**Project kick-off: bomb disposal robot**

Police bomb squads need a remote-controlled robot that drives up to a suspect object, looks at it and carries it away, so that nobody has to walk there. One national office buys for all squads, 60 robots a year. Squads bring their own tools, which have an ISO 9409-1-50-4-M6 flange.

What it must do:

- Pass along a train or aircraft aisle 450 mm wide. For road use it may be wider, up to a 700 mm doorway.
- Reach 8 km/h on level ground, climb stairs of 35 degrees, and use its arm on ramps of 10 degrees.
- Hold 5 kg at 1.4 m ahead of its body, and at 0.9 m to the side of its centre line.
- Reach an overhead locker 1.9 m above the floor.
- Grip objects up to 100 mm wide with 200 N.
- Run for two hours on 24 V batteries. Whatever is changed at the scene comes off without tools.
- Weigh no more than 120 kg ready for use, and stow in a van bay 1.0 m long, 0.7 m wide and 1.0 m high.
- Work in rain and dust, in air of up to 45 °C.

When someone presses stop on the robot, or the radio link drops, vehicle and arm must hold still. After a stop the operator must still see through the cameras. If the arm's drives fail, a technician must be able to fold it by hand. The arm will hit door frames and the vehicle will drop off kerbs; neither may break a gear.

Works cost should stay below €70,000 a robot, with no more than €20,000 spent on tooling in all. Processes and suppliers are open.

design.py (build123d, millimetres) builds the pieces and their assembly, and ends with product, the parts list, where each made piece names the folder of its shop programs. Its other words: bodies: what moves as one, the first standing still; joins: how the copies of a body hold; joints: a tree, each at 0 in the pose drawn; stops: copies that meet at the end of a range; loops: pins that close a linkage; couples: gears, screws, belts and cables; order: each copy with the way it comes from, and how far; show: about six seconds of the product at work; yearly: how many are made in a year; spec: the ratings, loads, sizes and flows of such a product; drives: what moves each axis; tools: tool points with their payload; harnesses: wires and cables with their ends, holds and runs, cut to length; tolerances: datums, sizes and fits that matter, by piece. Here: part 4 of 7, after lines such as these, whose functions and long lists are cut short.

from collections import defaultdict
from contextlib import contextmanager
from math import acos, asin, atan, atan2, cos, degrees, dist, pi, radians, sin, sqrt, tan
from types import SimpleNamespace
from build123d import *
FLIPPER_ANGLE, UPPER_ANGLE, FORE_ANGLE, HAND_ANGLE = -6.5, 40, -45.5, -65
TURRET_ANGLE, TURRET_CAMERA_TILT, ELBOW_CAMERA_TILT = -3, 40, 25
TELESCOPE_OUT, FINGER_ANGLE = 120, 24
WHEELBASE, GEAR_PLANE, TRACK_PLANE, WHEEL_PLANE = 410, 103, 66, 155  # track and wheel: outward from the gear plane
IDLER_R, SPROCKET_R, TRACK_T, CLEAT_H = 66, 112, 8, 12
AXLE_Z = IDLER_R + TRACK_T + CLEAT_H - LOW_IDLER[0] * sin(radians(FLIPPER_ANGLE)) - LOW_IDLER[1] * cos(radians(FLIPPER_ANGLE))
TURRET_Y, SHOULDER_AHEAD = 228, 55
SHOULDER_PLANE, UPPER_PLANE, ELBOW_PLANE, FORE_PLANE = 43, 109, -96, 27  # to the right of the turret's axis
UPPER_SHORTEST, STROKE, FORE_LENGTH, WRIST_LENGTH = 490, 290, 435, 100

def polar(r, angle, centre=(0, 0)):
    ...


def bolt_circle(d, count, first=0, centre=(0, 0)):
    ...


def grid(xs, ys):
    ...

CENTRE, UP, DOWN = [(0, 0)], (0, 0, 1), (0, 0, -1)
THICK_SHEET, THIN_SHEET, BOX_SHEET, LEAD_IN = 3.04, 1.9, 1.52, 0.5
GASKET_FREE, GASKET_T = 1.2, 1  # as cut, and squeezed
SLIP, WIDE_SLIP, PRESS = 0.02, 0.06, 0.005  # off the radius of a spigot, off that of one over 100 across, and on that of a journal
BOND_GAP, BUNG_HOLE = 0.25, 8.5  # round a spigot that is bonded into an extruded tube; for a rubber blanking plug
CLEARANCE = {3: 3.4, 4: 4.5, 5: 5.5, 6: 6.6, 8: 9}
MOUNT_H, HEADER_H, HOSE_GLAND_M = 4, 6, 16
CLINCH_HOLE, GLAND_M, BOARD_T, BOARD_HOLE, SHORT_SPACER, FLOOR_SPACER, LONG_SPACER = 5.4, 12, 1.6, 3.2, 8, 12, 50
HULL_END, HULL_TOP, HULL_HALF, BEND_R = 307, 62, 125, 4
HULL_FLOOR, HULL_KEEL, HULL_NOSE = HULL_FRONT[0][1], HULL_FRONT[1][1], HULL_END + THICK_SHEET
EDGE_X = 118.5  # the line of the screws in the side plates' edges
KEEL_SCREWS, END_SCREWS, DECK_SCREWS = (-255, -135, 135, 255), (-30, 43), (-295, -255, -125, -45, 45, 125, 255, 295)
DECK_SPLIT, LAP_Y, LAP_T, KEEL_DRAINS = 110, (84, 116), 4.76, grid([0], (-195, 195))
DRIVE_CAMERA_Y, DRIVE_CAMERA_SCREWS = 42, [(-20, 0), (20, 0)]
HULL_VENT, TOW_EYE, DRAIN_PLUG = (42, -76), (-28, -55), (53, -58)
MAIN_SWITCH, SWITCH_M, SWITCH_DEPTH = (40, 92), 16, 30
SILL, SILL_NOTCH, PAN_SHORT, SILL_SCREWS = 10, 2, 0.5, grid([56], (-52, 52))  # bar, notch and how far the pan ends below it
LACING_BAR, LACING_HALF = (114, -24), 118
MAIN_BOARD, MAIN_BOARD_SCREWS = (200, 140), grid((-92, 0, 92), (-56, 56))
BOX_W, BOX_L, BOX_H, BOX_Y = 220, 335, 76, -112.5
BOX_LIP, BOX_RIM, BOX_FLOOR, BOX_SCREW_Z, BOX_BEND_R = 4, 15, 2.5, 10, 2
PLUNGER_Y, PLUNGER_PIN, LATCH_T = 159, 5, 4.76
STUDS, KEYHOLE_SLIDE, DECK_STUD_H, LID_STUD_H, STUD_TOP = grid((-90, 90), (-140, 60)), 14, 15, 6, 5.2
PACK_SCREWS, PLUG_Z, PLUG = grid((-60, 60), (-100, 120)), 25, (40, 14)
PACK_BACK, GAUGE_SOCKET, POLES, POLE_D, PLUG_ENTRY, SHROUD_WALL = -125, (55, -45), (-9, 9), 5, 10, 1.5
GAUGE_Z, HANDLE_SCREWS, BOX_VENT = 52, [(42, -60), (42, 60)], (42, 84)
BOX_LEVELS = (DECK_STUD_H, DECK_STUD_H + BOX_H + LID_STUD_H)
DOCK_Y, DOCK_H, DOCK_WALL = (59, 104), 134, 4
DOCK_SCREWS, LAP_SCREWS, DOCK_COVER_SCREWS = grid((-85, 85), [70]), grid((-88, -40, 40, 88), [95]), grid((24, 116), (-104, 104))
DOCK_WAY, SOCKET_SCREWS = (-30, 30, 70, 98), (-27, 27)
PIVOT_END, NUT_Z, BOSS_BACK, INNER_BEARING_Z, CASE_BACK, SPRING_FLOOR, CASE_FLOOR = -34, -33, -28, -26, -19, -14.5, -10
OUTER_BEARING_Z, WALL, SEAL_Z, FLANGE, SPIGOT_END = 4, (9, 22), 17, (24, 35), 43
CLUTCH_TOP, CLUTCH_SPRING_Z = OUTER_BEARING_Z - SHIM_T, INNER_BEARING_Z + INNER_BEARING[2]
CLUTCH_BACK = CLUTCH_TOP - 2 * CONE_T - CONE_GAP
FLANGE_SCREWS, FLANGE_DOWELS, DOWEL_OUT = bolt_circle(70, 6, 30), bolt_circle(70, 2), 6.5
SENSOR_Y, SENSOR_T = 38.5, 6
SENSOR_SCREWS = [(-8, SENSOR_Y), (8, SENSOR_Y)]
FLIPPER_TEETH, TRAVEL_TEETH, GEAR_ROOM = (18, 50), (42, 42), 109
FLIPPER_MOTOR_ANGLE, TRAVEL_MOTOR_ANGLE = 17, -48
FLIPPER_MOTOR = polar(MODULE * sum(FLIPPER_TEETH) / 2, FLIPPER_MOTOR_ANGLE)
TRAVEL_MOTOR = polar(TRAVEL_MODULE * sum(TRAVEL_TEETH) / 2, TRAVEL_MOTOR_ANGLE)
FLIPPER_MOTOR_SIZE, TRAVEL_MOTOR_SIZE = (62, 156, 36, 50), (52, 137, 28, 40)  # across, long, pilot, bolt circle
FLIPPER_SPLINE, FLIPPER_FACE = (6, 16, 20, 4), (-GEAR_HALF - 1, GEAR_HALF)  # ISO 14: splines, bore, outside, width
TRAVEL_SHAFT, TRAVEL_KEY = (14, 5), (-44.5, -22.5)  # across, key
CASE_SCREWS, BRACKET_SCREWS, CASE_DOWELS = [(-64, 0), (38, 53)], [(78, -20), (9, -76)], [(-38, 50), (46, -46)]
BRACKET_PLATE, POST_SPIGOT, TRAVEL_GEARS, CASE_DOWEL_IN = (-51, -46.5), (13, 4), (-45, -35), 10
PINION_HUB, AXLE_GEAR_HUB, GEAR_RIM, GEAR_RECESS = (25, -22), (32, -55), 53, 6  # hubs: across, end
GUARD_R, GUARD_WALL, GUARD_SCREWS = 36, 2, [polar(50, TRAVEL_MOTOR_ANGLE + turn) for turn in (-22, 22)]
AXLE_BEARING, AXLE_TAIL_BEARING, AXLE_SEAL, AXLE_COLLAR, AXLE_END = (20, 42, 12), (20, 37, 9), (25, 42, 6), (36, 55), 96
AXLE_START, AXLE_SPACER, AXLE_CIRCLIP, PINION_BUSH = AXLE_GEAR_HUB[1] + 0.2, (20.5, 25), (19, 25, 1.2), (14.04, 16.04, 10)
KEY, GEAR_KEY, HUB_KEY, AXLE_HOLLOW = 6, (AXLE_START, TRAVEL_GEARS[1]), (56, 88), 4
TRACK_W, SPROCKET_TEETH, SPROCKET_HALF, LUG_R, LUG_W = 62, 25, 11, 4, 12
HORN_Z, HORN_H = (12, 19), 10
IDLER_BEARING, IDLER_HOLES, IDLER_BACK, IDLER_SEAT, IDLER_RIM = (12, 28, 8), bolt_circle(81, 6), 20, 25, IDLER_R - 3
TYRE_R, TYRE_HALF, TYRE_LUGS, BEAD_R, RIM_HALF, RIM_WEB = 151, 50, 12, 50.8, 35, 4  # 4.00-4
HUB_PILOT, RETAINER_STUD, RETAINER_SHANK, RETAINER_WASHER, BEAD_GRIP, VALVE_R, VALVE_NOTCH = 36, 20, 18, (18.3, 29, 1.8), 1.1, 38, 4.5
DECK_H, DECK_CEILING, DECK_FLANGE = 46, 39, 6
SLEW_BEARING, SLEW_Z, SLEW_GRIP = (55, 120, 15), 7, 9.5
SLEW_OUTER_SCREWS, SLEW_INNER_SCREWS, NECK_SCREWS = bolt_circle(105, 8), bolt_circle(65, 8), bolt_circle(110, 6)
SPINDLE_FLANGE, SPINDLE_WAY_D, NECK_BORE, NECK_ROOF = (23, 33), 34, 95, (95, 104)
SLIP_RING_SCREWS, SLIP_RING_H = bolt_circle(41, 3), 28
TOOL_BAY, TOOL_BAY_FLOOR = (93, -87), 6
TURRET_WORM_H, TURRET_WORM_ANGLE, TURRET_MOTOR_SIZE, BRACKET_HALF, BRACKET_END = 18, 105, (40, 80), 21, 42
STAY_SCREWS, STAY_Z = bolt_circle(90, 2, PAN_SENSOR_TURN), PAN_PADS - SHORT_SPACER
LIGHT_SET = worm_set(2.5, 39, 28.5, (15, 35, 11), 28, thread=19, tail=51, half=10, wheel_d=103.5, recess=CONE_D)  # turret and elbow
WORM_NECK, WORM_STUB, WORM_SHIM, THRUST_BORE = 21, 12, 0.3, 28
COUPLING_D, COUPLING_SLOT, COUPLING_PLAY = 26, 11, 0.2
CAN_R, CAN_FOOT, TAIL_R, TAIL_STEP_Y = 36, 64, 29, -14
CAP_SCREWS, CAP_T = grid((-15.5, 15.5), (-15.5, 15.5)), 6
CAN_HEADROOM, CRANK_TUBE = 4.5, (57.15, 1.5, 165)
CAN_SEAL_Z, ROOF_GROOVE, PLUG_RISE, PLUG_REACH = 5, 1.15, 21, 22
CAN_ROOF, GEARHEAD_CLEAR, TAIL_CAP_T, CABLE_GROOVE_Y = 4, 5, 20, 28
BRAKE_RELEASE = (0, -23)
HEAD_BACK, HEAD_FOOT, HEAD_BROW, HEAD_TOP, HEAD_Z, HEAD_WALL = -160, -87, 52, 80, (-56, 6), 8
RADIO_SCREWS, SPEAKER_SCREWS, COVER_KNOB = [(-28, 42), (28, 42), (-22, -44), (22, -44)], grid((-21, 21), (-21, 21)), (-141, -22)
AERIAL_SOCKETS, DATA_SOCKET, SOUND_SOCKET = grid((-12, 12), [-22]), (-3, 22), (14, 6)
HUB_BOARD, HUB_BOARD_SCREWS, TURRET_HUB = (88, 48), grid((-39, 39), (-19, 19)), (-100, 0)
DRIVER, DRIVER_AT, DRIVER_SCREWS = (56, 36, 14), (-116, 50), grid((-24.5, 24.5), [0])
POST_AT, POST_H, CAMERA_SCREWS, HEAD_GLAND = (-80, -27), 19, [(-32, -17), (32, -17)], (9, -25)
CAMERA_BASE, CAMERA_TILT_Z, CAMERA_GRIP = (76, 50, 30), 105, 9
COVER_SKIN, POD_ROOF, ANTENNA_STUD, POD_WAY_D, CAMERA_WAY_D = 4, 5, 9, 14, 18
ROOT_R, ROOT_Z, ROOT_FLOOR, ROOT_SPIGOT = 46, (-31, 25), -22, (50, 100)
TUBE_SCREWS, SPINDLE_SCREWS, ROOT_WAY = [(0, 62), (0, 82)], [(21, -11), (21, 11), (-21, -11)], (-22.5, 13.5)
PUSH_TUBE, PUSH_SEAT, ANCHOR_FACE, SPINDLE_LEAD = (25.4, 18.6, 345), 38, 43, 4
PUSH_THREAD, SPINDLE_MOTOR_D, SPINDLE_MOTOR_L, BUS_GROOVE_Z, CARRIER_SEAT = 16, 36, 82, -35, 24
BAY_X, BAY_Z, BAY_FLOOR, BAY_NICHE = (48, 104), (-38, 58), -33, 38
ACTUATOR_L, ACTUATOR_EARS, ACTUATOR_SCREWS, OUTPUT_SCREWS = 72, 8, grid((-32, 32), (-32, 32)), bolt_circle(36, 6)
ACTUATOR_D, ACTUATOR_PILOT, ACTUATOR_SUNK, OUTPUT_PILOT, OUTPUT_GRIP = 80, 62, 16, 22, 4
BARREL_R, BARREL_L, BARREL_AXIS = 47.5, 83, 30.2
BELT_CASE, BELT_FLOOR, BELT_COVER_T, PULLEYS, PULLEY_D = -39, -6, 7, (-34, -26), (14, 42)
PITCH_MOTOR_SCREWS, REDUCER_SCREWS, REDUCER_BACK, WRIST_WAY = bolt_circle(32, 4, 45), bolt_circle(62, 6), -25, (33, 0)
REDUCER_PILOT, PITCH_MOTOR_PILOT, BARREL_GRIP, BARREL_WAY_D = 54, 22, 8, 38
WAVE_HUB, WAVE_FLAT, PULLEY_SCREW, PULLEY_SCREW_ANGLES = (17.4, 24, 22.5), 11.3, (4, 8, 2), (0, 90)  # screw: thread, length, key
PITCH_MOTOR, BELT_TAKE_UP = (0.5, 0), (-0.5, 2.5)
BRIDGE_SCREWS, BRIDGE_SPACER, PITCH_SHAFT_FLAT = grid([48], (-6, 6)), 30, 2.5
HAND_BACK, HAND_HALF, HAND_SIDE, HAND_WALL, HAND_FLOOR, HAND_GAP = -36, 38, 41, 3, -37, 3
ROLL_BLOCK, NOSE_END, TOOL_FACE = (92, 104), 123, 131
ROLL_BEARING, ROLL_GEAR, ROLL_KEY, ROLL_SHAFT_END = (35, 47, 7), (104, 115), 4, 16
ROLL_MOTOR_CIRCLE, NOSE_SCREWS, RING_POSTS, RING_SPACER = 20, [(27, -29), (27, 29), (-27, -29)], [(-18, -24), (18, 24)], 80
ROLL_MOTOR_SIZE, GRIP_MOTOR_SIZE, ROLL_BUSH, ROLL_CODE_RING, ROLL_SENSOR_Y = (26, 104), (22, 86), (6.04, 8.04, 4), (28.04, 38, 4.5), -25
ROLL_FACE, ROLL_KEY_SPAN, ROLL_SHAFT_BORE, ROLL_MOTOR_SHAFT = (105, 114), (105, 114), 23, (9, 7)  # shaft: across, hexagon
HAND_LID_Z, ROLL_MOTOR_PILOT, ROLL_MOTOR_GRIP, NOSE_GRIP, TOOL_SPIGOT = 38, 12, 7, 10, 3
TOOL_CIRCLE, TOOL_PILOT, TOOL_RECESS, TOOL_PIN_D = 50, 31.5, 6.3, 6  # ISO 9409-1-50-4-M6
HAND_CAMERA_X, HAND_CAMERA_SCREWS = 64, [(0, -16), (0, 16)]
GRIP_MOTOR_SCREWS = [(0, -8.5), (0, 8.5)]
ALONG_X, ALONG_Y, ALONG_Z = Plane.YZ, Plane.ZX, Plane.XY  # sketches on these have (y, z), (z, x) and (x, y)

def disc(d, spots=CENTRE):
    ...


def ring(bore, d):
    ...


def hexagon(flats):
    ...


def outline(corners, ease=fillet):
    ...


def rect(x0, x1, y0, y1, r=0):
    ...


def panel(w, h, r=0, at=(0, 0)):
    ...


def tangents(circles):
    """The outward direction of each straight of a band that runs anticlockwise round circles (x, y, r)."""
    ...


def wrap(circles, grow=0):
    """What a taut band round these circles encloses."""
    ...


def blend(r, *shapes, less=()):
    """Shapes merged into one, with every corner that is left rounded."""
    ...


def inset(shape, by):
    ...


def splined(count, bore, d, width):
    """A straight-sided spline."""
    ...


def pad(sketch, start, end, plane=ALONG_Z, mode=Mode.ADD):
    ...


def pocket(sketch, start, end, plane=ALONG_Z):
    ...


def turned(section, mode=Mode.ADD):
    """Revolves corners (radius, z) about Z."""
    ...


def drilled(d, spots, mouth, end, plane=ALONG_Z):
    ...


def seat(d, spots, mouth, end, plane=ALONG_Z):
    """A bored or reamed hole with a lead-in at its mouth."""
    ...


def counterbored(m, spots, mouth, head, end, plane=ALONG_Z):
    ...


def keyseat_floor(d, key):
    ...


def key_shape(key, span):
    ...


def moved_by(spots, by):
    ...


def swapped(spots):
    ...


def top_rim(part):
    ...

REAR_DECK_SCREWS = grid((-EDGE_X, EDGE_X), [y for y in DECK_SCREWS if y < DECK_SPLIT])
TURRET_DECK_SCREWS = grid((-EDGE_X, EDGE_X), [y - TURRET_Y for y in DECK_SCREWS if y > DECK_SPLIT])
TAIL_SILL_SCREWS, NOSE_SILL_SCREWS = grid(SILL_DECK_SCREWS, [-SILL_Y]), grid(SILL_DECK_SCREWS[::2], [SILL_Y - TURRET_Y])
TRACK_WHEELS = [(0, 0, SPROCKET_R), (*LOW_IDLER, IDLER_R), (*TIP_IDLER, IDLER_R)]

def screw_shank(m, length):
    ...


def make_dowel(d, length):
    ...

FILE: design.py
def make_tow_eye():
    with BuildPart() as eye:
        turned([(0, -13), (4, -13), (4, 0), (10, 0), (8, 6), (0, 6)])
        with Locations((0, 0, 19)):
            Torus(14, 4, rotation=(0, 90, 0))
    return eye.part


def make_anchor_screw():
    with BuildPart() as screw:
        turned(screw_shank(20, 14) + [(12.5, 0), (12.5, 4, 0.5), (0, 4)])
        pocket(hexagon(10), 4, -4)
    return screw.part


def make_blanking_plug():
    r = BUNG_HOLE / 2 + 0.25
    with BuildPart() as plug:
        turned([(0, -4), (r, -4, 0.5), (r, 0), (r + 1.5, 0), (r + 1.5, 1.5, 0.5), (0, 1.5)])
    return plug.part


def make_box_plunger():
    """Its pin is ramped toward -X, from where the box comes; the knob draws it back."""
    r, tip = PLUNGER_PIN / 2, -LATCH_T - 5
    with BuildPart() as plunger:
        turned([(0, tip), (r, tip), (r, -LATCH_T), (4, -LATCH_T), (4, 14), (8, 16), (8, 22, 1.5), (0, 22)])
        pad(hexagon(10), 0, 11)
        pocket(outline([(tip, -r), (tip + 4, -r), (tip, r - 1)]), -r, r, ALONG_Y)
    return plunger.part


def make_star_knob():
    with BuildPart() as knob:
        turned(screw_shank(5, 10) + [(6, 0), (6, 7), (12.5, 8), (12.5, 16, 2), (0, 16)])
        drilled(7, bolt_circle(28, 7), 7, 16)
    return knob.part


def make_tube_plug():
    r, wall = CRANK_TUBE[0] / 2, CRANK_TUBE[1]
    with BuildPart() as plug:
        turned([(0, 0), (r - 4, 0), (r - 4, -12), (r - wall + 0.6, -12, 1), (r - wall + 0.6, 0), (r, 0), (r, 4, 2), (0, 4)])
    return plug.part


# ======================================================================== Bought: running gear

def track_stations(phase=0):
    """Each cleat's place on the track's inner face and its outward direction; the first stands on the floor. The hinges lie at phase 0.5."""
    out, stretches = tangents(TRACK_WHEELS), []
    for k, wheel in enumerate(TRACK_WHEELS):
        then, bend = TRACK_WHEELS[(k + 1) % 3], wheel[2] + TRACK_T / 2
        stretches.append((radians((out[k] - out[k - 1]) % 360) * bend, wheel, out[k - 1], bend))
        stretches.append((dist(polar(wheel[2], out[k], wheel), polar(then[2], out[k], then)), wheel, out[k], None))
    total = sum(stretch[0] for stretch in stretches)
    count = round(total * SPROCKET_TEETH / (2 * pi * stretches[0][3]))
    first = stretches[0][0] + stretches[1][0] + radians((-90 - FLIPPER_ANGLE - out[0]) % 360) * stretches[2][3]
    for k in range(count):
        run = (first + (k + phase) * total / count) % total
        for length, wheel, angle, bend in stretches:
            if run < length:
                angle += degrees(run / bend) if bend else 0
                yield polar(0 if bend else run, angle + 90, polar(wheel[2], angle, wheel)), angle % 360
                break
            run -= length


def along_track(shape, phase=0):
    with BuildSketch() as sketch:
        with Locations(*[Pos(spot) * Rot(0, 0, angle) for spot, angle in track_stations(phase)]):
            add(shape)
    return sketch.sketch


def make_track():
    """Two rows of horns straddle the sprocket and the rails, and run between the idler discs."""
    top, edge = TRACK_T + CLEAT_H, TRACK_W / 2
    cleat = loft([ALONG_X.offset(TRACK_T - 2) * panel(22, TRACK_W - 1), ALONG_X.offset(top) * panel(10, TRACK_W - 16)])
    horns = along_track(outline([(2, -9), (2, 9), (-HORN_H, 5), (-HORN_H, -5)]))
    hinges = along_track(blend(0, disc(4.5, [(TRACK_T / 2, 0)]), rect(-1, TRACK_T + 1, -0.5, 0.5)), 0.5)
    seams = along_track(rect(TRACK_T - 1, TRACK_T + 1, -0.5, 0.5), 0.5)
    with BuildPart() as track:
        pad(blend(0, wrap(TRACK_WHEELS, TRACK_T), less=[wrap(TRACK_WHEELS)]), -edge, edge)
        pocket(seams, -edge, edge)
        add([Pos(spot) * Rot(0, 0, angle) * cleat for spot, angle in track_stations()])
        pad(along_track(disc(2 * LUG_R)), -LUG_W / 2, LUG_W / 2)
        for side in (-1, 1):
            pad(horns, side * HORN_Z[0], side * HORN_Z[1])
            pocket(hinges, side * edge, side * (edge - 1.5))
    return track.part


def make_tyre():
    bead, crown = RIM_HALF - 4, TYRE_R - 16

    def section(half):
        return Plane.XZ * outline(half + [(r, -z, size) for r, z, size in reversed(half)])

    casing = section([(BEAD_R - BEAD_GRIP, bead, 0), (57, bead, 0), (72, TYRE_HALF - 1, 0), (74, TYRE_HALF - 2, 0), (97, TYRE_HALF - 2, 0),
                      (98.5, TYRE_HALF - 0.5, 0), (101.5, TYRE_HALF - 0.5, 0), (103, TYRE_HALF - 3, 0), (crown, TYRE_HALF - 6, 32)])
    air = section([(BEAD_R - 2, bead - 7, 0), (60, bead - 7, 0), (78, TYRE_HALF - 8, 0), (111, TYRE_HALF - 13, 0), (crown - 7, 17, 0)])
    tread = extrude(section([(105, TYRE_HALF - 2, 0), (TYRE_R - 8, TYRE_HALF, 0), (TYRE_R, 20, 0)]), 70, both=True)
    chevron = [(-26, -8), (14, 33), (20, 58)]
    foot = ALONG_X.offset(95) * outline([(y - 11, z) for y, z in chevron] + [(y + 11, z) for y, z in reversed(chevron)])
    lug = extrude(foot, TYRE_R - 91, taper=5) & (Rot(0, 0, -6) * tread) & (Rot(0, 0, 6) * tread)
    with BuildPart() as tyre:
        revolve(casing, Axis.Z)
        add([Rot(0, 0, 180 * k / TYRE_LUGS) * (lug.mirror(Plane.XY) if k % 2 else lug) for k in range(2 * TYRE_LUGS)])
        revolve(air, Axis.Z, mode=Mode.SUBTRACT)
    return tyre.part


def make_inner_tyre_tube():
    with BuildPart() as tube:  # its bent valve and the band that lies on the rim; the rest is drawn with the tyre
        pad(ring(2 * BEAD_R, 2 * BEAD_R + 3), 11 - RIM_HALF, RIM_HALF - 11)
        pad(disc(7), VALVE_R, BEAD_R + 1, ALONG_X)
        pad(disc(7.6, [(VALVE_R, 0)]), -3.8, 26)
    return tube.part


# ======================================================================== Bought: drives. The mounting face is at z = 0, the body toward -Z

def motor_body(d, length):
    """Gearhead, motor, and the can over brake and encoder."""
    gear, motor = -round(0.4 * length), -round(0.75 * length)
    turned([(0, 0), (d / 2, 0), (d / 2, gear), (d / 2 - 1, gear), (d / 2 - 1, motor), (d / 2, motor), (d / 2, -length, 1), (0, -length)])


def make_gearmotor(d, length, pilot, circle, m, shaft, count=4):
    with BuildPart() as motor:
        motor_body(d, length)
        pad(disc(pilot), 0, 3)
        drilled(shaft + 0.1, CENTRE, 3, -12)
        drilled(m, bolt_circle(circle, count, 180 / count), 0, -2 * m - 1)
    return motor.part


def make_travel_motor_shaft():
    (d, key), face = TRAVEL_SHAFT, BRACKET_PLATE[0]
    with BuildPart() as shaft:
        pad(disc(d - SLIP), -11.9, PINION_HUB[1] - face)
        pad(key_shape(key, [z - face for z in TRAVEL_KEY]), 0, keyseat_floor(d, key) + key, ALONG_X)
    return shaft.part


def profiled_shaft(d, profile, span, bush):
    """A pinion's seat, and beyond it a journal for a bush."""
    with BuildPart() as shaft:
        pad(disc(d - SLIP), -11.9, span[0])
        pad(profile, *span)
        pad(disc(round(bush[0]) - SLIP), span[1], span[1] + bush[2] + 0.5)
    return shaft.part


def make_flipper_motor_shaft():
    count, bore, d, width = FLIPPER_SPLINE
    return profiled_shaft(d, splined(count, bore - 2 * SLIP, d - SLIP, width), [z - CASE_BACK for z in FLIPPER_FACE], PINION_BUSH)


def make_roll_motor_shaft():
    d, flats = ROLL_MOTOR_SHAFT
    return profiled_shaft(d, hexagon(flats - 2 * SLIP), [z - ROLL_BLOCK[0] for z in ROLL_FACE], ROLL_BUSH)


def worm_drive_nose(gears, face):
    """The pilot that holds the worm's upper bearing, round the hollow output."""
    reach = face - gears.journal
    pad(disc(gears.bearing[1]), 0, reach)
    drilled(COUPLING_D, CENTRE, reach, reach - 15)


def make_worm_coupling():
    with BuildPart() as sleeve:
        pad(disc(COUPLING_D - 0.1), -14.9, -1)
        pocket(panel(COUPLING_SLOT, LIGHT_SET.bearing[0] + 0.4), -1, -WORM_STUB - 1)
    return sleeve.part


def make_turret_motor():
    d, length = TURRET_MOTOR_SIZE
    with BuildPart() as motor:
        motor_body(d, length)
        pad(panel(d + 1, d + 1, 3), -5, 0)
        pad(rect(-46, 0, -16, 16, 3), -18, 8 - length)  # its controller
        counterbored(4, CAP_SCREWS, -length, -5, 0)
        worm_drive_nose(LIGHT_SET, BRACKET_END)
    return motor.part


def make_can_motor(case):
    """The shoulder's is 76 long: two planetary stages 32, a flat motor 24, brake 16 and encoder 4."""
    can, sunk = case.can, CAN_FOOT - case.gears.journal - GEARHEAD_CLEAR
    r, top, roof, tip = can.bore / 2 - 0.1, CAN_HEADROOM - can.length, CAN_ROOF - can.length, -can.length - 9
    with BuildPart() as motor:
        turned([(0, sunk), (can.gearhead / 2, sunk), (can.gearhead / 2, 0), (r, 0), (r, top, 1), (12, top), (12, roof), (8, roof), (8, tip), (0, tip)])
        pocket(ring(can.bore - 3.4, can.bore), -CAN_SEAL_Z - 1.4, 1.4 - CAN_SEAL_Z)
        pocket(ring(17.9, 22), roof, roof + ROOF_GROOVE)
        pocket(Pos(BRAKE_RELEASE) * hexagon(4), top, top + 4)
        counterbored(4, can.screws, top, -can.grip, 0)
        drilled(12, CENTRE, tip, -can.length)
        worm_drive_nose(case.gears, CAN_FOOT)
    return motor.part


def make_shoulder_driver():
    length, width, height = DRIVER
    with BuildPart() as driver:  # it sheds its heat into the head's wall
        pad(panel(length, width, 2), 0, 3)
        pad(panel(length - 14, width, 2), 3, height)
        drilled(CLEARANCE[3], DRIVER_SCREWS, 0, 3)
    return driver.part


def make_angled_plug():
    with BuildPart() as plug:
        turned([(0, -8), (6, -8), (6, 0), (8.5, 0), (8.5, PLUG_RISE - 1, 2), (0, PLUG_RISE - 1)])
        pad(disc(11, [(0, PLUG_RISE - 9)]), 0, PLUG_REACH, ALONG_X)
    return plug.part


def make_slew_inner():
    bore, _, width = SLEW_BEARING
    with BuildPart() as race:
        pad(ring(bore, 85), 0, width)
        drilled(CLEARANCE[5], SLEW_INNER_SCREWS, 0, width)
    return race.part


def make_slew_outer():
    _, d, width = SLEW_BEARING
    with BuildPart() as race:
        pad(ring(85.2, d), 0, width)
        counterbored(5, SLEW_OUTER_SCREWS, width, SLEW_GRIP, 0)
    return race.part


def make_turret_slip_ring():
    with BuildPart() as body:
        turned([(8.05, 0), (24, 0), (24, 3), (16, 3), (16, SLIP_RING_H, 1), (0, SLIP_RING_H), (0, 20), (8.05, 20)])
        drilled(CLEARANCE[3], SLIP_RING_SCREWS, 0, 3)
    return body.part


def make_slip_ring_stem():
    """z = 0 at the shoulder that stands on the stay."""
    top = DECK_H - TURRET_WORM_H - STAY_Z + SPINDLE_FLANGE[1] + 19.9
    with BuildPart() as stem:
        turned([(0, -8), (6, -8), (6, 0), (8, 0), (8, top), (0, top)])
    return stem.part


NUT_L, NUT_COLLAR = 28, 14
NUT_HOME = UPPER_SHORTEST + PUSH_SEAT - PUSH_TUBE[2] - NUT_COLLAR - ROOT_SPIGOT[1]


def make_telescope_motor():
    """Encoder and motor lie behind the flange, gearhead and thrust bearing ahead of it."""
    r = SPINDLE_MOTOR_D / 2
    with BuildPart() as motor:
        turned([(0, -SPINDLE_MOTOR_L), (15, -SPINDLE_MOTOR_L, 1), (15, -62), (r, -62), (r, 0), (r - 0.5, 0), (r - 0.5, 55, 1), (10, 55), (10, NUT_HOME), (0, NUT_HOME)])
        pad(blend(0, panel(52, 32, 4), less=[rect(-30, -14, 6, 30)]), 0, 5)
        drilled(CLEARANCE[4], SPINDLE_SCREWS, 0, 5)
        drilled(16.1, CENTRE, NUT_HOME, 40)
    return motor.part


def make_telescope_spindle():
    stop = NUT_HOME + STROKE + NUT_L
    with BuildPart() as spindle:
        turned([(0, 40.1), (8, 40.1), (8, stop), (9, stop), (9, stop + 3, 0.5), (0, stop + 3)])
    return spindle.part


def make_telescope_nut():
    with BuildPart() as nut:
        turned([(8.05, -NUT_COLLAR), (12.5, -NUT_COLLAR), (12.5, 0), (10, 0), (10, NUT_L - NUT_COLLAR), (8.05, NUT_L - NUT_COLLAR)])
    return nut.part


def make_roll_actuator():
    """Its brake and controller lie in the tail, which is sunk into the elbow housing."""
    r, pilot, front = ACTUATOR_D / 2, ACTUATOR_PILOT / 2, ACTUATOR_L - 1.5
    with BuildPart() as case:
        pad(panel(ACTUATOR_D, ACTUATOR_D, 7), 0, ACTUATOR_EARS)
        turned([(0, -ACTUATOR_SUNK), (pilot, -ACTUATOR_SUNK, 1), (pilot, 0), (r - 0.5, 0), (r - 0.5, front, 3), (0, front)])
        drilled(20.1, CENTRE, -ACTUATOR_SUNK, ACTUATOR_L)
        drilled(48.1, CENTRE, ACTUATOR_L, ACTUATOR_L - 14.1)
        drilled(CLEARANCE[5], ACTUATOR_SCREWS, 0, ACTUATOR_EARS)
    return case.part


def make_hollow_output(length, tube):
    """The output flange of a strain-wave unit, with its cable tube."""
    with BuildPart() as output:
        turned([(tube / 2 - 1.5, -length), (tube / 2, -length), (tube / 2, -14), (24, -14), (24, 0), (OUTPUT_PILOT / 2, 0),
                (OUTPUT_PILOT / 2, 3), (tube / 2 - 1.5, 3)])
        drilled(5, OUTPUT_SCREWS, 0, -11)
    return output.part


def make_wrist_reducer():
    back, recess = REDUCER_BACK - BELT_FLOOR, HAND_GAP - BELT_FLOOR - 14.1
    with BuildPart() as case:
        turned([(12.05, back), (35, back), (35, 0), (REDUCER_PILOT / 2, 0), (REDUCER_PILOT / 2, 6), (24.05, 6), (24.05, recess), (12.05, recess)])
        drilled(CLEARANCE[4], REDUCER_SCREWS, back, 0)
    return case.part


def make_wave_generator():
    """The reducer's hollow input, with two flats on its end."""
    bore, d, length = WAVE_HUB
    with BuildPart() as hub:
        pad(ring(bore, d - SLIP), 0, length)
        for angle in PULLEY_SCREW_ANGLES:
            pocket(Rot(0, 0, angle) * rect(WAVE_FLAT, d, -d / 2, d / 2), 0, PULLEYS[1] - PULLEYS[0])
    return hub.part


def make_pitch_motor_shaft():
    with BuildPart() as shaft:
        add(make_dowel(6 - SLIP, 45.9))
        pocket(rect(PITCH_SHAFT_FLAT - SLIP, 4, -3, 3), 0, PULLEYS[1] - PULLEYS[0])
    return shaft.part


def make_pulley(bore, d, flat=None):
    width = PULLEYS[1] - PULLEYS[0]
    with BuildPart() as pulley:  # without its teeth
        turned([(bore / 2, 0), (d / 2 + 1, 0), (d / 2 + 1, 0.7), (d / 2, 0.7), (d / 2, width - 0.7), (d / 2 + 1, width - 0.7),
                (d / 2 + 1, width), (bore / 2, width)])
        if flat:
            pad(rect(flat, bore / 2 + 1, -bore / 2, bore / 2), 0, width)
    return pulley.part


PULLEY_SCREW_AXES = [Pos(0, 0, (PULLEYS[1] - PULLEYS[0]) / 2) * Rot(0, 0, angle) * ALONG_X.location for angle in PULLEY_SCREW_ANGLES]


def make_reducer_pulley():
    """It slides on, so that no press loads the reducer's bearings; two set screws bear on the flats."""
    with BuildPart() as pulley:
        add(make_pulley(WAVE_HUB[1], PULLEY_D[1]))
        for axis in PULLEY_SCREW_AXES:
            drilled(PULLEY_SCREW[0], CENTRE, 0, PULLEY_D[1] / 2, Plane(axis))
    return pulley.part


def make_wrist_belt():
    pulleys = [(*PITCH_MOTOR, PULLEY_D[0] / 2), (WRIST_LENGTH, 0, PULLEY_D[1] / 2)]
    with BuildPart() as belt:  # without its teeth
        pad(blend(0, wrap(pulleys, 1.3), less=[wrap(pulleys)]), 1, 7)
    return belt.part


def make_hand_slip_ring():
    with BuildPart() as body:
        pad(wrap([(*RING_POSTS[0], 4), (0, 0, 12), (*RING_POSTS[1], 4), (0, 0, 12)]), -2.5, 0)
        pad(disc(22), -20, 0)
        drilled(10.1, CENTRE, 0, -15)
        drilled(CLEARANCE[3], RING_POSTS, -2.5, 0)
    return body.part


def make_hand_slip_rotor():
    gap, r = ROLL_SHAFT_END - ROLL_BLOCK[0] + RING_SPACER, ROLL_SHAFT_BORE / 2 - SLIP
    with BuildPart() as rotor:
        turned([(0, -14.9), (5, -14.9), (5, gap), (r, gap), (r, gap + 5, 0.5), (0, gap + 5)])
    return rotor.part


def make_grip_motor():
    with BuildPart() as motor:
        motor_body(*GRIP_MOTOR_SIZE)
        pad(disc(TOOL_PILOT - 0.1), 0, TOOL_SPIGOT)
        drilled(8.1, CENTRE, TOOL_SPIGOT, -10)
        drilled(3, GRIP_MOTOR_SCREWS, TOOL_SPIGOT, -2)
    return motor.part


# ======================================================================== Bought: supply, radio and sensors

def header(pins, spot, face, way=1, plane=ALONG_Z):
    """A JST PH socket."""
    pad(panel(2 * pins + 3, 5.7, at=spot), face, face + way * HEADER_H, plane)
    pocket(panel(2 * pins + 2, 4.7, at=spot), face + way, face + way * HEADER_H, plane)


def shroud(play=0):
    return blend(0, panel(PLUG[1] + play, PLUG[0] + play, 4.5), less=[panel(PLUG[1] - 2 * SHROUD_WALL - play, PLUG[0] - 2 * SHROUD_WALL - play, 3)])


def make_battery_pack():
    """Its female contacts lie deep in an insulator that ends flush with the box."""
    face, level = BOX_L / 2, PLUG_Z - BOX_FLOOR
    with BuildPart() as pack:
        pad(rect(-80, 80, PACK_BACK, 161, 6), 0, 64)
        header(2, GAUGE_SOCKET, PACK_BACK, -1, ALONG_Y)
        pad(panel(PLUG[1], PLUG[0], 4.5, (level, 0)), 161, face, ALONG_Y)
        pocket(Pos(level, 0) * shroud(0.6), face, face - PLUG_ENTRY - 0.5, ALONG_Y)
        seat(POLE_D, grid([level], POLES), face, face - PLUG_ENTRY, ALONG_Y)
        drilled(4, PACK_SCREWS, 0, 9)
    return pack.part


def make_battery_socket():
    """Its shroud stands beyond its two pins."""
    nose = BOX_Y + BOX_L / 2 - PLUG_ENTRY - DOCK_Y[0] - DOCK_WALL
    with BuildPart() as socket:
        pad(panel(17, 62, 3), 0, 4)
        pad(panel(15, 40, 3), 4, 14)
        pad(shroud(), 0, nose)
        pad(disc(POLE_D, grid([0], POLES)), 0, nose + 1.5)
        drilled(CLEARANCE[3], grid([0], SOCKET_SCREWS), 0, 4)
    return socket.part


def make_charge_gauge():
    with BuildPart() as gauge:
        pad(panel(76, 30, 9), 0, 2.5)
        pad(panel(65.8, 21.8, 4), 0, -9)
        pad(disc(4, grid((-20, -10, 0, 10, 20), [5])), 2.5, 3.3)
    return gauge.part


def make_box_handle():
    x = HANDLE_SCREWS[1][1]
    with BuildPart() as handle:
        with BuildLine(Plane.XY.offset(9)) as bail:
            FilletPolyline((-x, 0), (-x, -26), (x, -26), (x, 0), radius=8)
        with BuildSketch(Plane((-x, 0, 9), z_dir=(0, 1, 0))):
            Circle(3.5)
        sweep(path=bail.line)
        pad(disc(11, [(-26, 9)]), -9, 9, ALONG_X)
        for side in (-x, x):
            pad(panel(13, 18, 4, (side, 0)), 0, 15)
            drilled(4, [(side, 0)], 0, 9)
    return handle.part


def lens(d, face, plane=ALONG_Z):
    pad(ring(d - 5, d), face, face + 3, plane)


def seam(shape, level, plane=ALONG_Z):
    """The line where a housing's lid meets it."""
    pocket(blend(0, inset(shape, -1), less=[inset(shape, 0.6)]), level, level + 0.8, plane)


def make_drive_camera():
    with BuildPart() as camera:
        pad(panel(54, 34, 4), 0, 20)
        lens(26, 20)
        drilled(5, grid((-20, 20), (-9, 9)), 20, 19)
        drilled(4, DRIVE_CAMERA_SCREWS, 0, 9)
    return camera.part

def make_hand_camera():
    with BuildPart() as camera:
        pad(panel(24, 40, 4), 0, 3)
        pad(panel(30, 22, 3), 0, 20)
        lens(15, 15, ALONG_X.shift_origin((0, 0, 11)))
        drilled(CLEARANCE[3], HAND_CAMERA_SCREWS, 0, 3)
        pocket(panel(8, 4.6), 0, 4.5)  # JST GH socket
    return camera.part


def make_camera_base():
    length, width, height = CAMERA_BASE
    with BuildPart() as base:
        pad(panel(length, width, 3), 0, height)
        chamfer(top_rim(base), 2)
        seam(panel(length, width, 3), height - 8)
        drilled(24.1, CENTRE, height, 15)
        counterbored(4, CAMERA_SCREWS, height, CAMERA_GRIP, 0)
    return base.part


def make_camera_upright():
    foot = CAMERA_BASE[2] + 0.5
    with BuildPart() as upright:
        pad(rect(-27, 27, -44, -10, 3), foot + 10, CAMERA_TILT_Z + 22)
        chamfer(top_rim(upright), 2)
        seam(rect(-27, 27, -44, -10, 3), foot + 22)
        turned([(0, 15.1), (12, 15.1), (12, foot), (18, foot), (18, foot + 16, 1), (9, foot + 16), (9, foot + 32, 2), (0, foot + 32)])
        drilled(16.1, [(CAMERA_TILT_Z, 0)], -10, -25, ALONG_Y)
    return upright.part


def make_camera_head():
    with BuildPart() as head:
        pad(rect(-22, 22, -34, 34, 3), -8, 48, ALONG_Y)
        seam(rect(-22, 22, -34, 34, 3), 42, ALONG_Y)
        pad(disc(16), -8, -24.9, ALONG_Y)
        lens(34, 34, ALONG_X.shift_origin((0, 20, 0)))
    return head.part


def make_angle_sensor():
    with BuildPart() as sensor:
        pad(panel(23, 9, 2, (0, SENSOR_Y)), 0, -SENSOR_T)
        drilled(CLEARANCE[3], SENSOR_SCREWS, 0, -SENSOR_T)
    return sensor.part


def make_radio():
    with BuildPart() as radio:
        pad(blend(2, rect(-36, 36, -24, 50), rect(-29, 29, -52, 0)), 0, -10)
        for x in range(-24, 25, 8):
            pocket(rect(x - 2, x + 2, -30, 36), -10, -5)
        counterbored(3, RADIO_SCREWS, -10, -4, 0)
        pad(disc(6.3, AERIAL_SOCKETS), 0, HEADER_H)  # SMA
        header(12, DATA_SOCKET, 0)
        header(2, SOUND_SOCKET, 0)
    return radio.part


def make_loudspeaker():
    with BuildPart() as speaker:
        pad(panel(50, 50, 4), 0, 5)
        turned([(0, 5), (22, 5), (13, 13), (13, 20), (0, 20)])
        turned([(0, 0), (22, 0), (0, 7)], Mode.SUBTRACT)
        drilled(3, SPEAKER_SCREWS, 0, 5)
    return speaker.part


def make_antenna():
    with BuildPart() as antenna:
        turned([(0, -ANTENNA_STUD), (4, -ANTENNA_STUD), (4, 0), (7, 0), (7, 48), (9, 52), (9, 74), (4.5, 82), (4.5, 240),
                (6.5, 240), (6.5, 388, 2), (0, 388)])
        pad(hexagon(15), 0, 6)
        for z in range(18, 46, 4):
            pocket(ring(11, 15), z, z + 1.6)
    return antenna.part


def make_main_switch():
    r = SWITCH_M / 2
    with BuildPart() as switch:
        turned([(0, -SWITCH_DEPTH), (r - 1, -SWITCH_DEPTH), (r - 1, -14), (r, -14), (r, 0), (r + 2, 0), (r + 2, 2, 1), (0, 2)])
    return switch.part


def make_stop_button():
    with BuildPart() as button:
        turned([(0, -22), (11, -22), (11, 0), (26, 0), (26, 15, 1), (12, 15), (12, 19), (27, 19), (27, 27, 3), (0, 28)])
    return button.part


# ======================================================================== Fitting: each call places copies and adds a step to the order

PLACES, PLACE_OF, BODIES = defaultdict(list), {}, defaultdict(list)
ORDER, JOINS, JOINTS, COUPLES, LOOPS, STOPS, DRIVES, HARNESSES = [], [], [], [], [], [], [], []
BENCHES = [ORDER]
FLIP = Rot(0, 180, 0)


def point(frame, x=0, y=0, z=0):
    return [round(value, 4) for value in (frame * Pos(x, y, z)).position]


def toward(frame, way=UP):
    return [round(value, 6) for value in ((frame * Pos(way)).position - frame.position).normalized()]


def move(frame, *by):
    return [round(value, 4) for value in (frame * Pos(*by)).position - frame.position]


def at(frame, z, spot=(0, 0), turn=0):
    return frame * Pos(*spot, z) * Rot(0, 0, turn)


def lay(piece, body, place):
    PLACES[piece].append(place)
    copy = f"{piece}-{len(PLACES[piece])}"
    PLACE_OF[copy] = place
    BODIES[body].append(copy)
    return copy


def step(names, way, travel=60, **more):
    BENCHES[-1].append({"put": names, "from": way, "travel": travel, **more} if BENCHES[-1] else {"put": names})


def fit(piece, body, place, way=UP, travel=60, press=None, glue=None, **more):
    """One copy, which comes from its own direction `way`."""
    copy = lay(piece, body, place)
    step([copy], toward(place, way), travel, **more)
    JOINS.extend([copy, other, how] for other, how in ((press, "press"), (glue, "glue")) if other)
    return copy


def fit_all(piece, body, frame, spots, level, side=1, plane=ALONG_Z, travel=30, press=None):
    """Screws and the like at these spots of a plane, heads toward that side."""
    places = [at(frame * plane.location, level, spot) * (FLIP if side < 0 else Pos()) for spot in spots]
    names = [lay(piece, body, place) for place in places]
    step(names, toward(places[0]), travel)
    JOINS.extend([name, press, "press"] for name in names if press)
    return names


def fit_unit(*parts, way=DOWN, travel=60):
    """The parts (piece, body, place) of one bought unit."""
    names = [lay(*part) for part in parts]
    step(names, toward(parts[0][2], way), travel)
    return names


def fit_bearing(name, inner, outer, place, way, on=None, into=None):
    """Pressed `on` a journal, or set `into` an aluminium seat with retaining compound; any other ring is a sliding fit."""
    rings = fit_unit((f"{name} inner", inner, place), (f"{name} outer", outer, place), way=way)
    JOINS.extend([copy, other, how] for copy, other, how in zip(rings, (on, into), ("press", "glue")) if other)
    return rings


def wind_on(piece, body, place, how):
    copy = lay(piece, body, place)
    BENCHES[-1].append({"put": [copy], "in_place": how})
    return copy


@contextmanager
def aside(name, way, travel=100, **more):
    """What is fitted in this block is built on a bench of its own, and then put on as one."""
    BENCHES.append([])
    yield
    steps = BENCHES.pop()
    BENCHES[-1].append({"group": name, "steps": steps})
    step(["@" + name], way, travel, **more)


def hinge(name, on, frame, limits=None, axis=UP, **more):
    """The joint and the body that it moves have the same name."""
    JOINTS.append({"name": name, "type": "hinge", "on": on, "moves": name, "at": point(frame), "axis": toward(frame, axis), **more})
    if limits:
        JOINTS[-1]["range"] = [round(limit, 2) for limit in limits]


def slide(name, on, frame, limits):
    hinge(name, on, frame, limits, (1, 0, 0), type="slide")


def couple(follows, drive, between, **how):
    COUPLES.append({"follows": follows, "drive": drive, "between": between, **how})


def driven(joint, by, rated, peak, speed, brake=True):
    """The speed is the top speed. The sum beside each call is the motor's rated torque x ratio x efficiency."""
    DRIVES.append({"joint": joint, "by": by, "rated": rated, "peak": peak, "speed": speed, "brake": brake})


def pinion_turn(teeth, line, gear_turn):
    """How far a pinion in direction `line` is turned to mesh with its gear."""
    return line + 180 + 180 / teeth[0] - (gear_turn - line) * teeth[1] / teeth[0]


def fit_clutch(gear, body, pivot, gear_place, cone="Steel cone", spring="Disc spring"):
    """Shim, cone, gear, cone and disc spring go onto a pivot from its threaded end."""
    # In grease, at a friction of 0.1, it slips at 2 x 0.1 x spring force x 39.3 mm / sin(cone angle). The nut sets that just over the
    # drive's peak: 300 N m at a flipper, 375 at the shoulder, 190 at elbow and turret.
    # The gear turns on the pivot only then, and is listed in the pivot's body
    fit("Pivot shim", body, at(pivot, CLUTCH_TOP), DOWN)
    fit(cone, body, at(pivot, CLUTCH_TOP) * FLIP)
    copy = lay(gear, body, gear_place)
    step([copy], toward(pivot, DOWN))
    fit(cone, body, at(pivot, CLUTCH_BACK), DOWN)
    fit(spring, body, at(pivot, CLUTCH_SPRING_Z), DOWN)
    return copy


def fit_pivot_tube(body, pivot):
    """Two dowels in its flange carry the torque: 107 MPa in shear when the shoulder's clutch slips."""
    tube = fit("Pivot tube", body, pivot)
    fit_all("Dowel 8x16", body, pivot, FLANGE_DOWELS, FLANGE[1] + DOWEL_OUT - 16, press=tube)
    return tube


def fit_case(piece, frame, shaft_body, case_body):
    """Its bearing floats, so that it follows the clutch nut."""
    copy = fit(piece, case_body, frame)
    fit_bearing("Case bearing", shaft_body, case_body, at(frame, INNER_BEARING_Z), UP)
    return copy


def fit_sensor(body, frame):
    fit("Angle sensor", body, frame, DOWN, 20)
    fit_all("Button M3x12", body, frame, SENSOR_SCREWS, -SENSOR_T, -1)


def close_pivot(frame, shaft_body, case_body):
    """The nut that sets the clutch, and the absolute encoder. It goes on before the case's screws, or they press the spring through the balls."""
    nut = fit("Clutch nut", shaft_body, at(frame, NUT_Z), DOWN, 20)
    fit("Code ring", shaft_body, at(frame, NUT_Z), DOWN, 20, glue=nut)
    fit_sensor(case_body, at(frame, BOSS_BACK))


def fit_board(piece, body, frame, screws, spacer, height):
    fit_all(spacer, body, frame, screws, 0)
    copy = fit(piece, body, at(frame, height))
    fit_all("Button M3x6", body, frame, screws, height + BOARD_T)
    return copy


def fit_camera(name, body, frame, tilt, screw):
    pan, head = f"{name} camera pan", at(frame, CAMERA_TILT_Z) * Rot(0, tilt, 0)
    parts = fit_unit(("Camera base", body, frame), ("Camera upright", pan, frame), ("Camera head", f"{name} camera tilt", head), way=UP)
    fit_all(screw, body, frame, CAMERA_SCREWS, CAMERA_GRIP)
    hinge(pan, body, at(frame, CAMERA_BASE[2] - 8), (-170, 170))
    hinge(f"{name} camera tilt", pan, head * Pos(0, -17), (-60 - tilt, 60 - tilt), (0, 1, 0))
    driven(pan, parts[:2], 1, 2, 60, False)
    driven(f"{name} camera tilt", parts[1:], 1, 2, 60, False)


# ---- Frames
SIDE_VIEW = ALONG_X.location
HULL = Pos(0, 0, AXLE_Z) * SIDE_VIEW
SIDES = {"right": at(HULL, GEAR_PLANE), "left": at(HULL * FLIP, GEAR_PLANE)}
CORNERS = {f"{end} {side}": (SIDES[side] * Pos(way * WHEELBASE / 2, 0), way)
           for end, side, way in (("front", "right", 1), ("rear", "right", -1), ("front", "left", -1), ("rear", "left", 1))}
HULL_ENDS = {"front": Rot(0, 0, 180) * Pos(0, -HULL_NOSE, AXLE_Z) * Plane.XZ.location, "rear": Pos(0, -HULL_NOSE, AXLE_Z) * Plane.XZ.location}
BOARD_BAY = Pos(0, 0, AXLE_Z + HULL_FLOOR)
RIM_Z = AXLE_Z + HULL_TOP + GASKET_T
REAR_DECK, TURRET_DECK = Pos(0, 0, RIM_Z + THICK_SHEET), Pos(0, TURRET_Y, RIM_Z)
BOXES = [REAR_DECK * Pos(0, BOX_Y, level) for level in BOX_LEVELS]
RING, TURRET_DRIVE = at(TURRET_DECK, DECK_H), at(TURRET_DECK, TURRET_WORM_H, turn=TURRET_WORM_ANGLE)
TURRET = at(RING, 0, turn=TURRET_ANGLE)
HEAD = TURRET * Pos(0, SHOULDER_AHEAD, NECK_ROOF[1] - HEAD_FOOT) * SIDE_VIEW
COVER, POD = at(HEAD, HEAD_Z[0]), HEAD * Pos(HEAD_BACK, HEAD_FOOT) * Rot(-90, 0, 0)
POST = HEAD * Pos(POST_AT[0], HEAD_TOP, POST_AT[1]) * Rot(-90, 0, 0)
SHOULDER_DRIVE, UPPER = at(HEAD, SHOULDER_PLANE), at(HEAD, UPPER_PLANE, turn=UPPER_ANGLE)
OUTER = UPPER * Pos(UPPER_SHORTEST + TELESCOPE_OUT, 0)
FORE = at(OUTER, -UPPER_PLANE, turn=FORE_ANGLE - UPPER_ANGLE)
ELBOW_DRIVE, FORE_AXIS = at(FORE, ELBOW_PLANE, turn=90), at(FORE, FORE_PLANE) * SIDE_VIEW
TURRET_HUB_SEAT = at(HEAD, 0, TURRET_HUB) * FLIP
ELBOW_HUB_SEAT = at(FORE * ALONG_Y.location, BAY_FLOOR, (sum(BAY_Z) / 2, sum(BAY_X) / 2))
WRIST = at(FORE, FORE_PLANE - BARREL_AXIS, (FORE_LENGTH, 0))
BRIDGE = at(WRIST, BELT_FLOOR - BRIDGE_SPACER - THIN_SHEET)
HAND = at(WRIST, HAND_GAP + HAND_SIDE, (WRIST_LENGTH, 0), HAND_ANGLE - FORE_ANGLE)
ROLL, PALM = HAND * SIDE_VIEW, HAND * Pos(TOOL_FACE, 0) * Rot(90, 0, 0)
HAND_CAMERA = HAND * Pos(HAND_CAMERA_X, HAND_HALF) * Rot(-90, 0, 0)
SPROCKET_TURN = min((angle for _, angle in track_stations()), key=lambda angle: abs(angle - 160)) + FLIPPER_ANGLE


def facing(way, angle):
    """An angle on a flipper that points along +X, for one that points along `way`."""
    return angle if way > 0 else 180 - angle


def build_corner(name, plate):
    (frame, way), flipper, travel = CORNERS[name], f"{name} flipper", f"{name} travel"
    pivot_turn, axle_turn = facing(way, FLIPPER_ANGLE), facing(way, SPROCKET_TURN)
    pivot, axle = at(frame, 0, turn=pivot_turn), at(frame, 0, turn=axle_turn)
    fit_bearing("Pivot bearing", flipper, "hull", at(frame, OUTER_BEARING_Z), DOWN, into=plate)
    fit("Pivot seal", "hull", at(frame, SEAL_Z), press=plate)
    tube = fit_pivot_tube(flipper, pivot)
    gear = fit_clutch("Flipper gear", flipper, pivot, pivot, "Bronze cone")
    fit_all("Dowel 6x20", "hull", frame, CASE_DOWELS, WALL[0] + CASE_DOWEL_IN, -1, press=plate)
    fit("Pinion bush", "hull", at(frame, WALL[0], FLIPPER_MOTOR), DOWN, press=plate)
    with aside(f"{name} gear case", toward(frame, DOWN)):
        fit_case("Gear case", frame, flipper, "hull")
        shaft = at(frame, 0, FLIPPER_MOTOR, pinion_turn(FLIPPER_TEETH, FLIPPER_MOTOR_ANGLE, pivot_turn))
        face = at(frame, CASE_BACK, FLIPPER_MOTOR, FLIPPER_MOTOR_ANGLE)
        motor = fit_unit(("Flipper motor", "hull", face), ("Flipper motor shaft", f"{flipper} motor", at(shaft, CASE_BACK)))
        fit_all("Cap M5x12 12.9", "hull", face, bolt_circle(FLIPPER_MOTOR_SIZE[3], 4, 45), 4)
        pinion = fit("Flipper pinion", f"{flipper} motor", shaft, glue=motor[1])
    hinge(flipper, "hull", frame, (-90, 80), (0, 0, way))
    hinge(f"{flipper} motor", "hull", face, axis=(0, 0, way))
    couple(f"{flipper} motor", flipper, [pinion, gear], ratio=-FLIPPER_TEETH[1] / FLIPPER_TEETH[0])
    driven(flipper, motor, 190, 260, 20)  # 0.48 N m x 900 x 0.44
    close_pivot(frame, flipper, "hull")

    fit_bearing("Axle tail bearing", travel, flipper, at(frame, PIVOT_END), DOWN, into=tube)
    fit("Axle spacer", travel, frame)
    fit_bearing("Axle bearing", travel, flipper, at(frame, FLANGE[0]), UP, into=tube)
    fit("Axle seal", flipper, at(frame, AXLE_COLLAR[0] + 1), press=tube)
    with aside(f"{name} axle", toward(frame)):
        rod = fit("Axle", travel, axle)
        key = axle * Pos(keyseat_floor(AXLE_BEARING[0], KEY), 0)
        fit("Hub key", travel, key, (1, 0, 0), press=rod)
    fit("Axle shim", travel, at(frame, TRAVEL_GEARS[1]), DOWN)
    fit("Gear key", travel, key, DOWN, press=rod)
    gear = fit("Axle gear", travel, axle, DOWN)
    fit("Axle washer", travel, at(frame, AXLE_GEAR_HUB[1] - 2), DOWN)
    fit_all("Button M6x12", travel, frame, CENTRE, AXLE_GEAR_HUB[1] - 2, -1)
    fit("Gear guard", "hull", frame, DOWN)
    fit_all("Button M3x8", "hull", frame, GUARD_SCREWS, CASE_BACK - GUARD_WALL, -1, travel=40)
    with aside(f"{name} travel motor", toward(frame, DOWN)):
        fit("Motor bracket", "hull", frame)
        shaft = at(frame, 0, TRAVEL_MOTOR, pinion_turn(TRAVEL_TEETH, TRAVEL_MOTOR_ANGLE, axle_turn))
        face = at(frame, BRACKET_PLATE[0], TRAVEL_MOTOR, TRAVEL_MOTOR_ANGLE)
        motor = fit_unit(("Travel motor", "hull", face), ("Travel motor shaft", f"{travel} motor", at(shaft, BRACKET_PLATE[0])))
        fit_all("Button M4x10 10.9", "hull", face, bolt_circle(TRAVEL_MOTOR_SIZE[3], 4, 45), 3)
        pinion = fit("Travel pinion", f"{travel} motor", shaft, glue=motor[1])
    fit_all("Cap M8x40", "hull", frame, CASE_SCREWS, CASE_BACK, -1, travel=50)
    fit_all("Cap M8x70", "hull", frame, BRACKET_SCREWS, BRACKET_PLATE[0], -1, travel=80)
    rightward = UP if "right" in name else DOWN
    hinge(travel, "hull", frame, axis=rightward)
    hinge(f"{travel} motor", "hull", face, axis=rightward)
    couple(f"{travel} motor", travel, [pinion, gear], ratio=-TRAVEL_TEETH[1] / TRAVEL_TEETH[0])
    driven(travel, motor, 20, 40, 950)  # 0.8 N m x 28 x 0.9; 9 km/h on the tyres


def build_hull():
    pan = fit("Belly pan", "hull", HULL)
    fit_all("Blanking plug", "hull", HULL, KEEL_DRAINS, HULL_KEEL - THICK_SHEET, -1, ALONG_Y, press=pan)
    fit_all("Button M3x8", "hull", BOARD_BAY, MAIN_BOARD_SCREWS, -THICK_SHEET, -1)
    fit_board("Main board", "hull", BOARD_BAY, MAIN_BOARD_SCREWS, "Floor spacer", FLOOR_SPACER)
    for end in HULL_ENDS.values():
        camera = end * Pos(0, DRIVE_CAMERA_Y)
        fit("Drive camera", "hull", camera)
        fit_all("Button M4x10", "hull", camera, DRIVE_CAMERA_SCREWS, -THICK_SHEET, -1)
    for piece, behind, spot in (("Vent", "Vent nut", HULL_VENT), ("Main switch", "Main switch nut", MAIN_SWITCH), ("Tow eye", "Tow eye washer", TOW_EYE)):
        fit_all(piece, "hull", HULL_ENDS["rear"], swapped([spot]), 0)
        fit_all(behind, "hull", HULL_ENDS["rear"], swapped([spot]), -THICK_SHEET, -1)
    fit_all("Tow eye nut", "hull", HULL_ENDS["rear"], swapped([TOW_EYE]), -THICK_SHEET - 2, -1)
    for side, frame in SIDES.items():
        with aside(f"{side} side", toward(frame), 220):
            plate = fit("Side plate", "hull", frame)
            fit_all("Cap M8x10", "hull", frame, [DRAIN_PLUG], WALL[1])
            for end in ("front", "rear"):
                build_corner(f"{end} {side}", plate)
            for way in (1, -1) * (side == "right"):
                fit("Lacing bar", "hull", HULL * Pos(way * LACING_BAR[0], LACING_BAR[1]), DOWN, glue=plate)
    fit_all("Button M5x12", "hull", HULL, grid((-EDGE_X, EDGE_X), KEEL_SCREWS), HULL_KEEL - THICK_SHEET, -1, ALONG_Y)
    for end in HULL_ENDS.values():
        fit_all("Button M5x12", "hull", end, grid((-EDGE_X, EDGE_X), END_SCREWS), 0)
    for turn in (0, 180):
        sill = Pos(0, 0, AXLE_Z) * Rot(0, 0, turn)
        fit("Deck sill", "hull", sill)
        fit_all("Button M4x12", "hull", sill, SILL_SCREWS, HULL_NOSE, 1, ALONG_Y)
    fit("Deck gasket", "hull", Pos(0, 0, RIM_Z - GASKET_T))


def build_rear_deck():
    inside = DOCK_Y[0] + DOCK_WALL
    with aside("rear deck", list(UP), path=[[0, DECK_SPLIT - LAP_Y[1] - 2, 0], [0, 0, 100]]):
        deck = fit("Rear deck", "hull", REAR_DECK)
        studs = moved_by(STUDS, (0, BOX_Y))
        fit_all("Clinch nut", "hull", REAR_DECK, studs, -THICK_SHEET, -1, press=deck)
        fit_all("Deck stud", "hull", REAR_DECK, studs, 0)
        fit_all("Button M4x25", "hull", REAR_DECK, studs, DECK_STUD_H + STUD_TOP)
        fit("Battery dock", "hull", REAR_DECK)
        fit_all("Button M5x12", "hull", REAR_DECK, DOCK_SCREWS, -THICK_SHEET, -1)
        lap = at(REAR_DECK, -THICK_SHEET - GASKET_T)
        fit("Lap gasket", "hull", lap, DOWN)
        fit("Lap strip", "hull", at(lap, -LAP_T), DOWN)
        fit_all("Button M5x16", "hull", lap, LAP_SCREWS, -LAP_T, -1)
        for level in BOX_LEVELS:
            socket = at(REAR_DECK * ALONG_Y.location, inside, (level + PLUG_Z, 0))
            fit("Battery socket", "hull", socket)
            fit_all("Button M3x8", "hull", socket, grid([0], SOCKET_SCREWS), 4)
        fit("Dock cover", "hull", at(REAR_DECK * ALONG_Y.location, DOCK_Y[1]))
        fit_all("Button M4x8", "hull", REAR_DECK, DOCK_COVER_SCREWS, DOCK_Y[1] + THIN_SHEET, 1, ALONG_Y)
    fit_all("Button M5x12", "hull", REAR_DECK, REAR_DECK_SCREWS, 0)
    fit_all("Cap M5x16", "hull", TURRET_DECK, TURRET_DECK_SCREWS, DECK_FLANGE, travel=60)
    fit_all("Button M4x10", "hull", REAR_DECK, TAIL_SILL_SCREWS, 0)
    fit_all("Button M4x12", "hull", TURRET_DECK, NOSE_SILL_SCREWS, DECK_FLANGE - 1)
    fit("Tool bay", "hull", at(RING, 0, TOOL_BAY))
    fit_all("Cap M6x12", "hull", RING, [TOOL_BAY], TOOL_BAY_FLOOR, travel=100)


def fit_idler_disc(idler, side, place):
    with aside(f"{idler} {side} disc", toward(place), 60):
        wheel = fit("Idler disc", idler, place)
        tyre = fit("Idler tyre", idler, at(place, IDLER_BACK + 1), glue=wheel)
    fit_all("Button M6x16", idler, place, CENTRE, IDLER_SEAT)
    return tyre
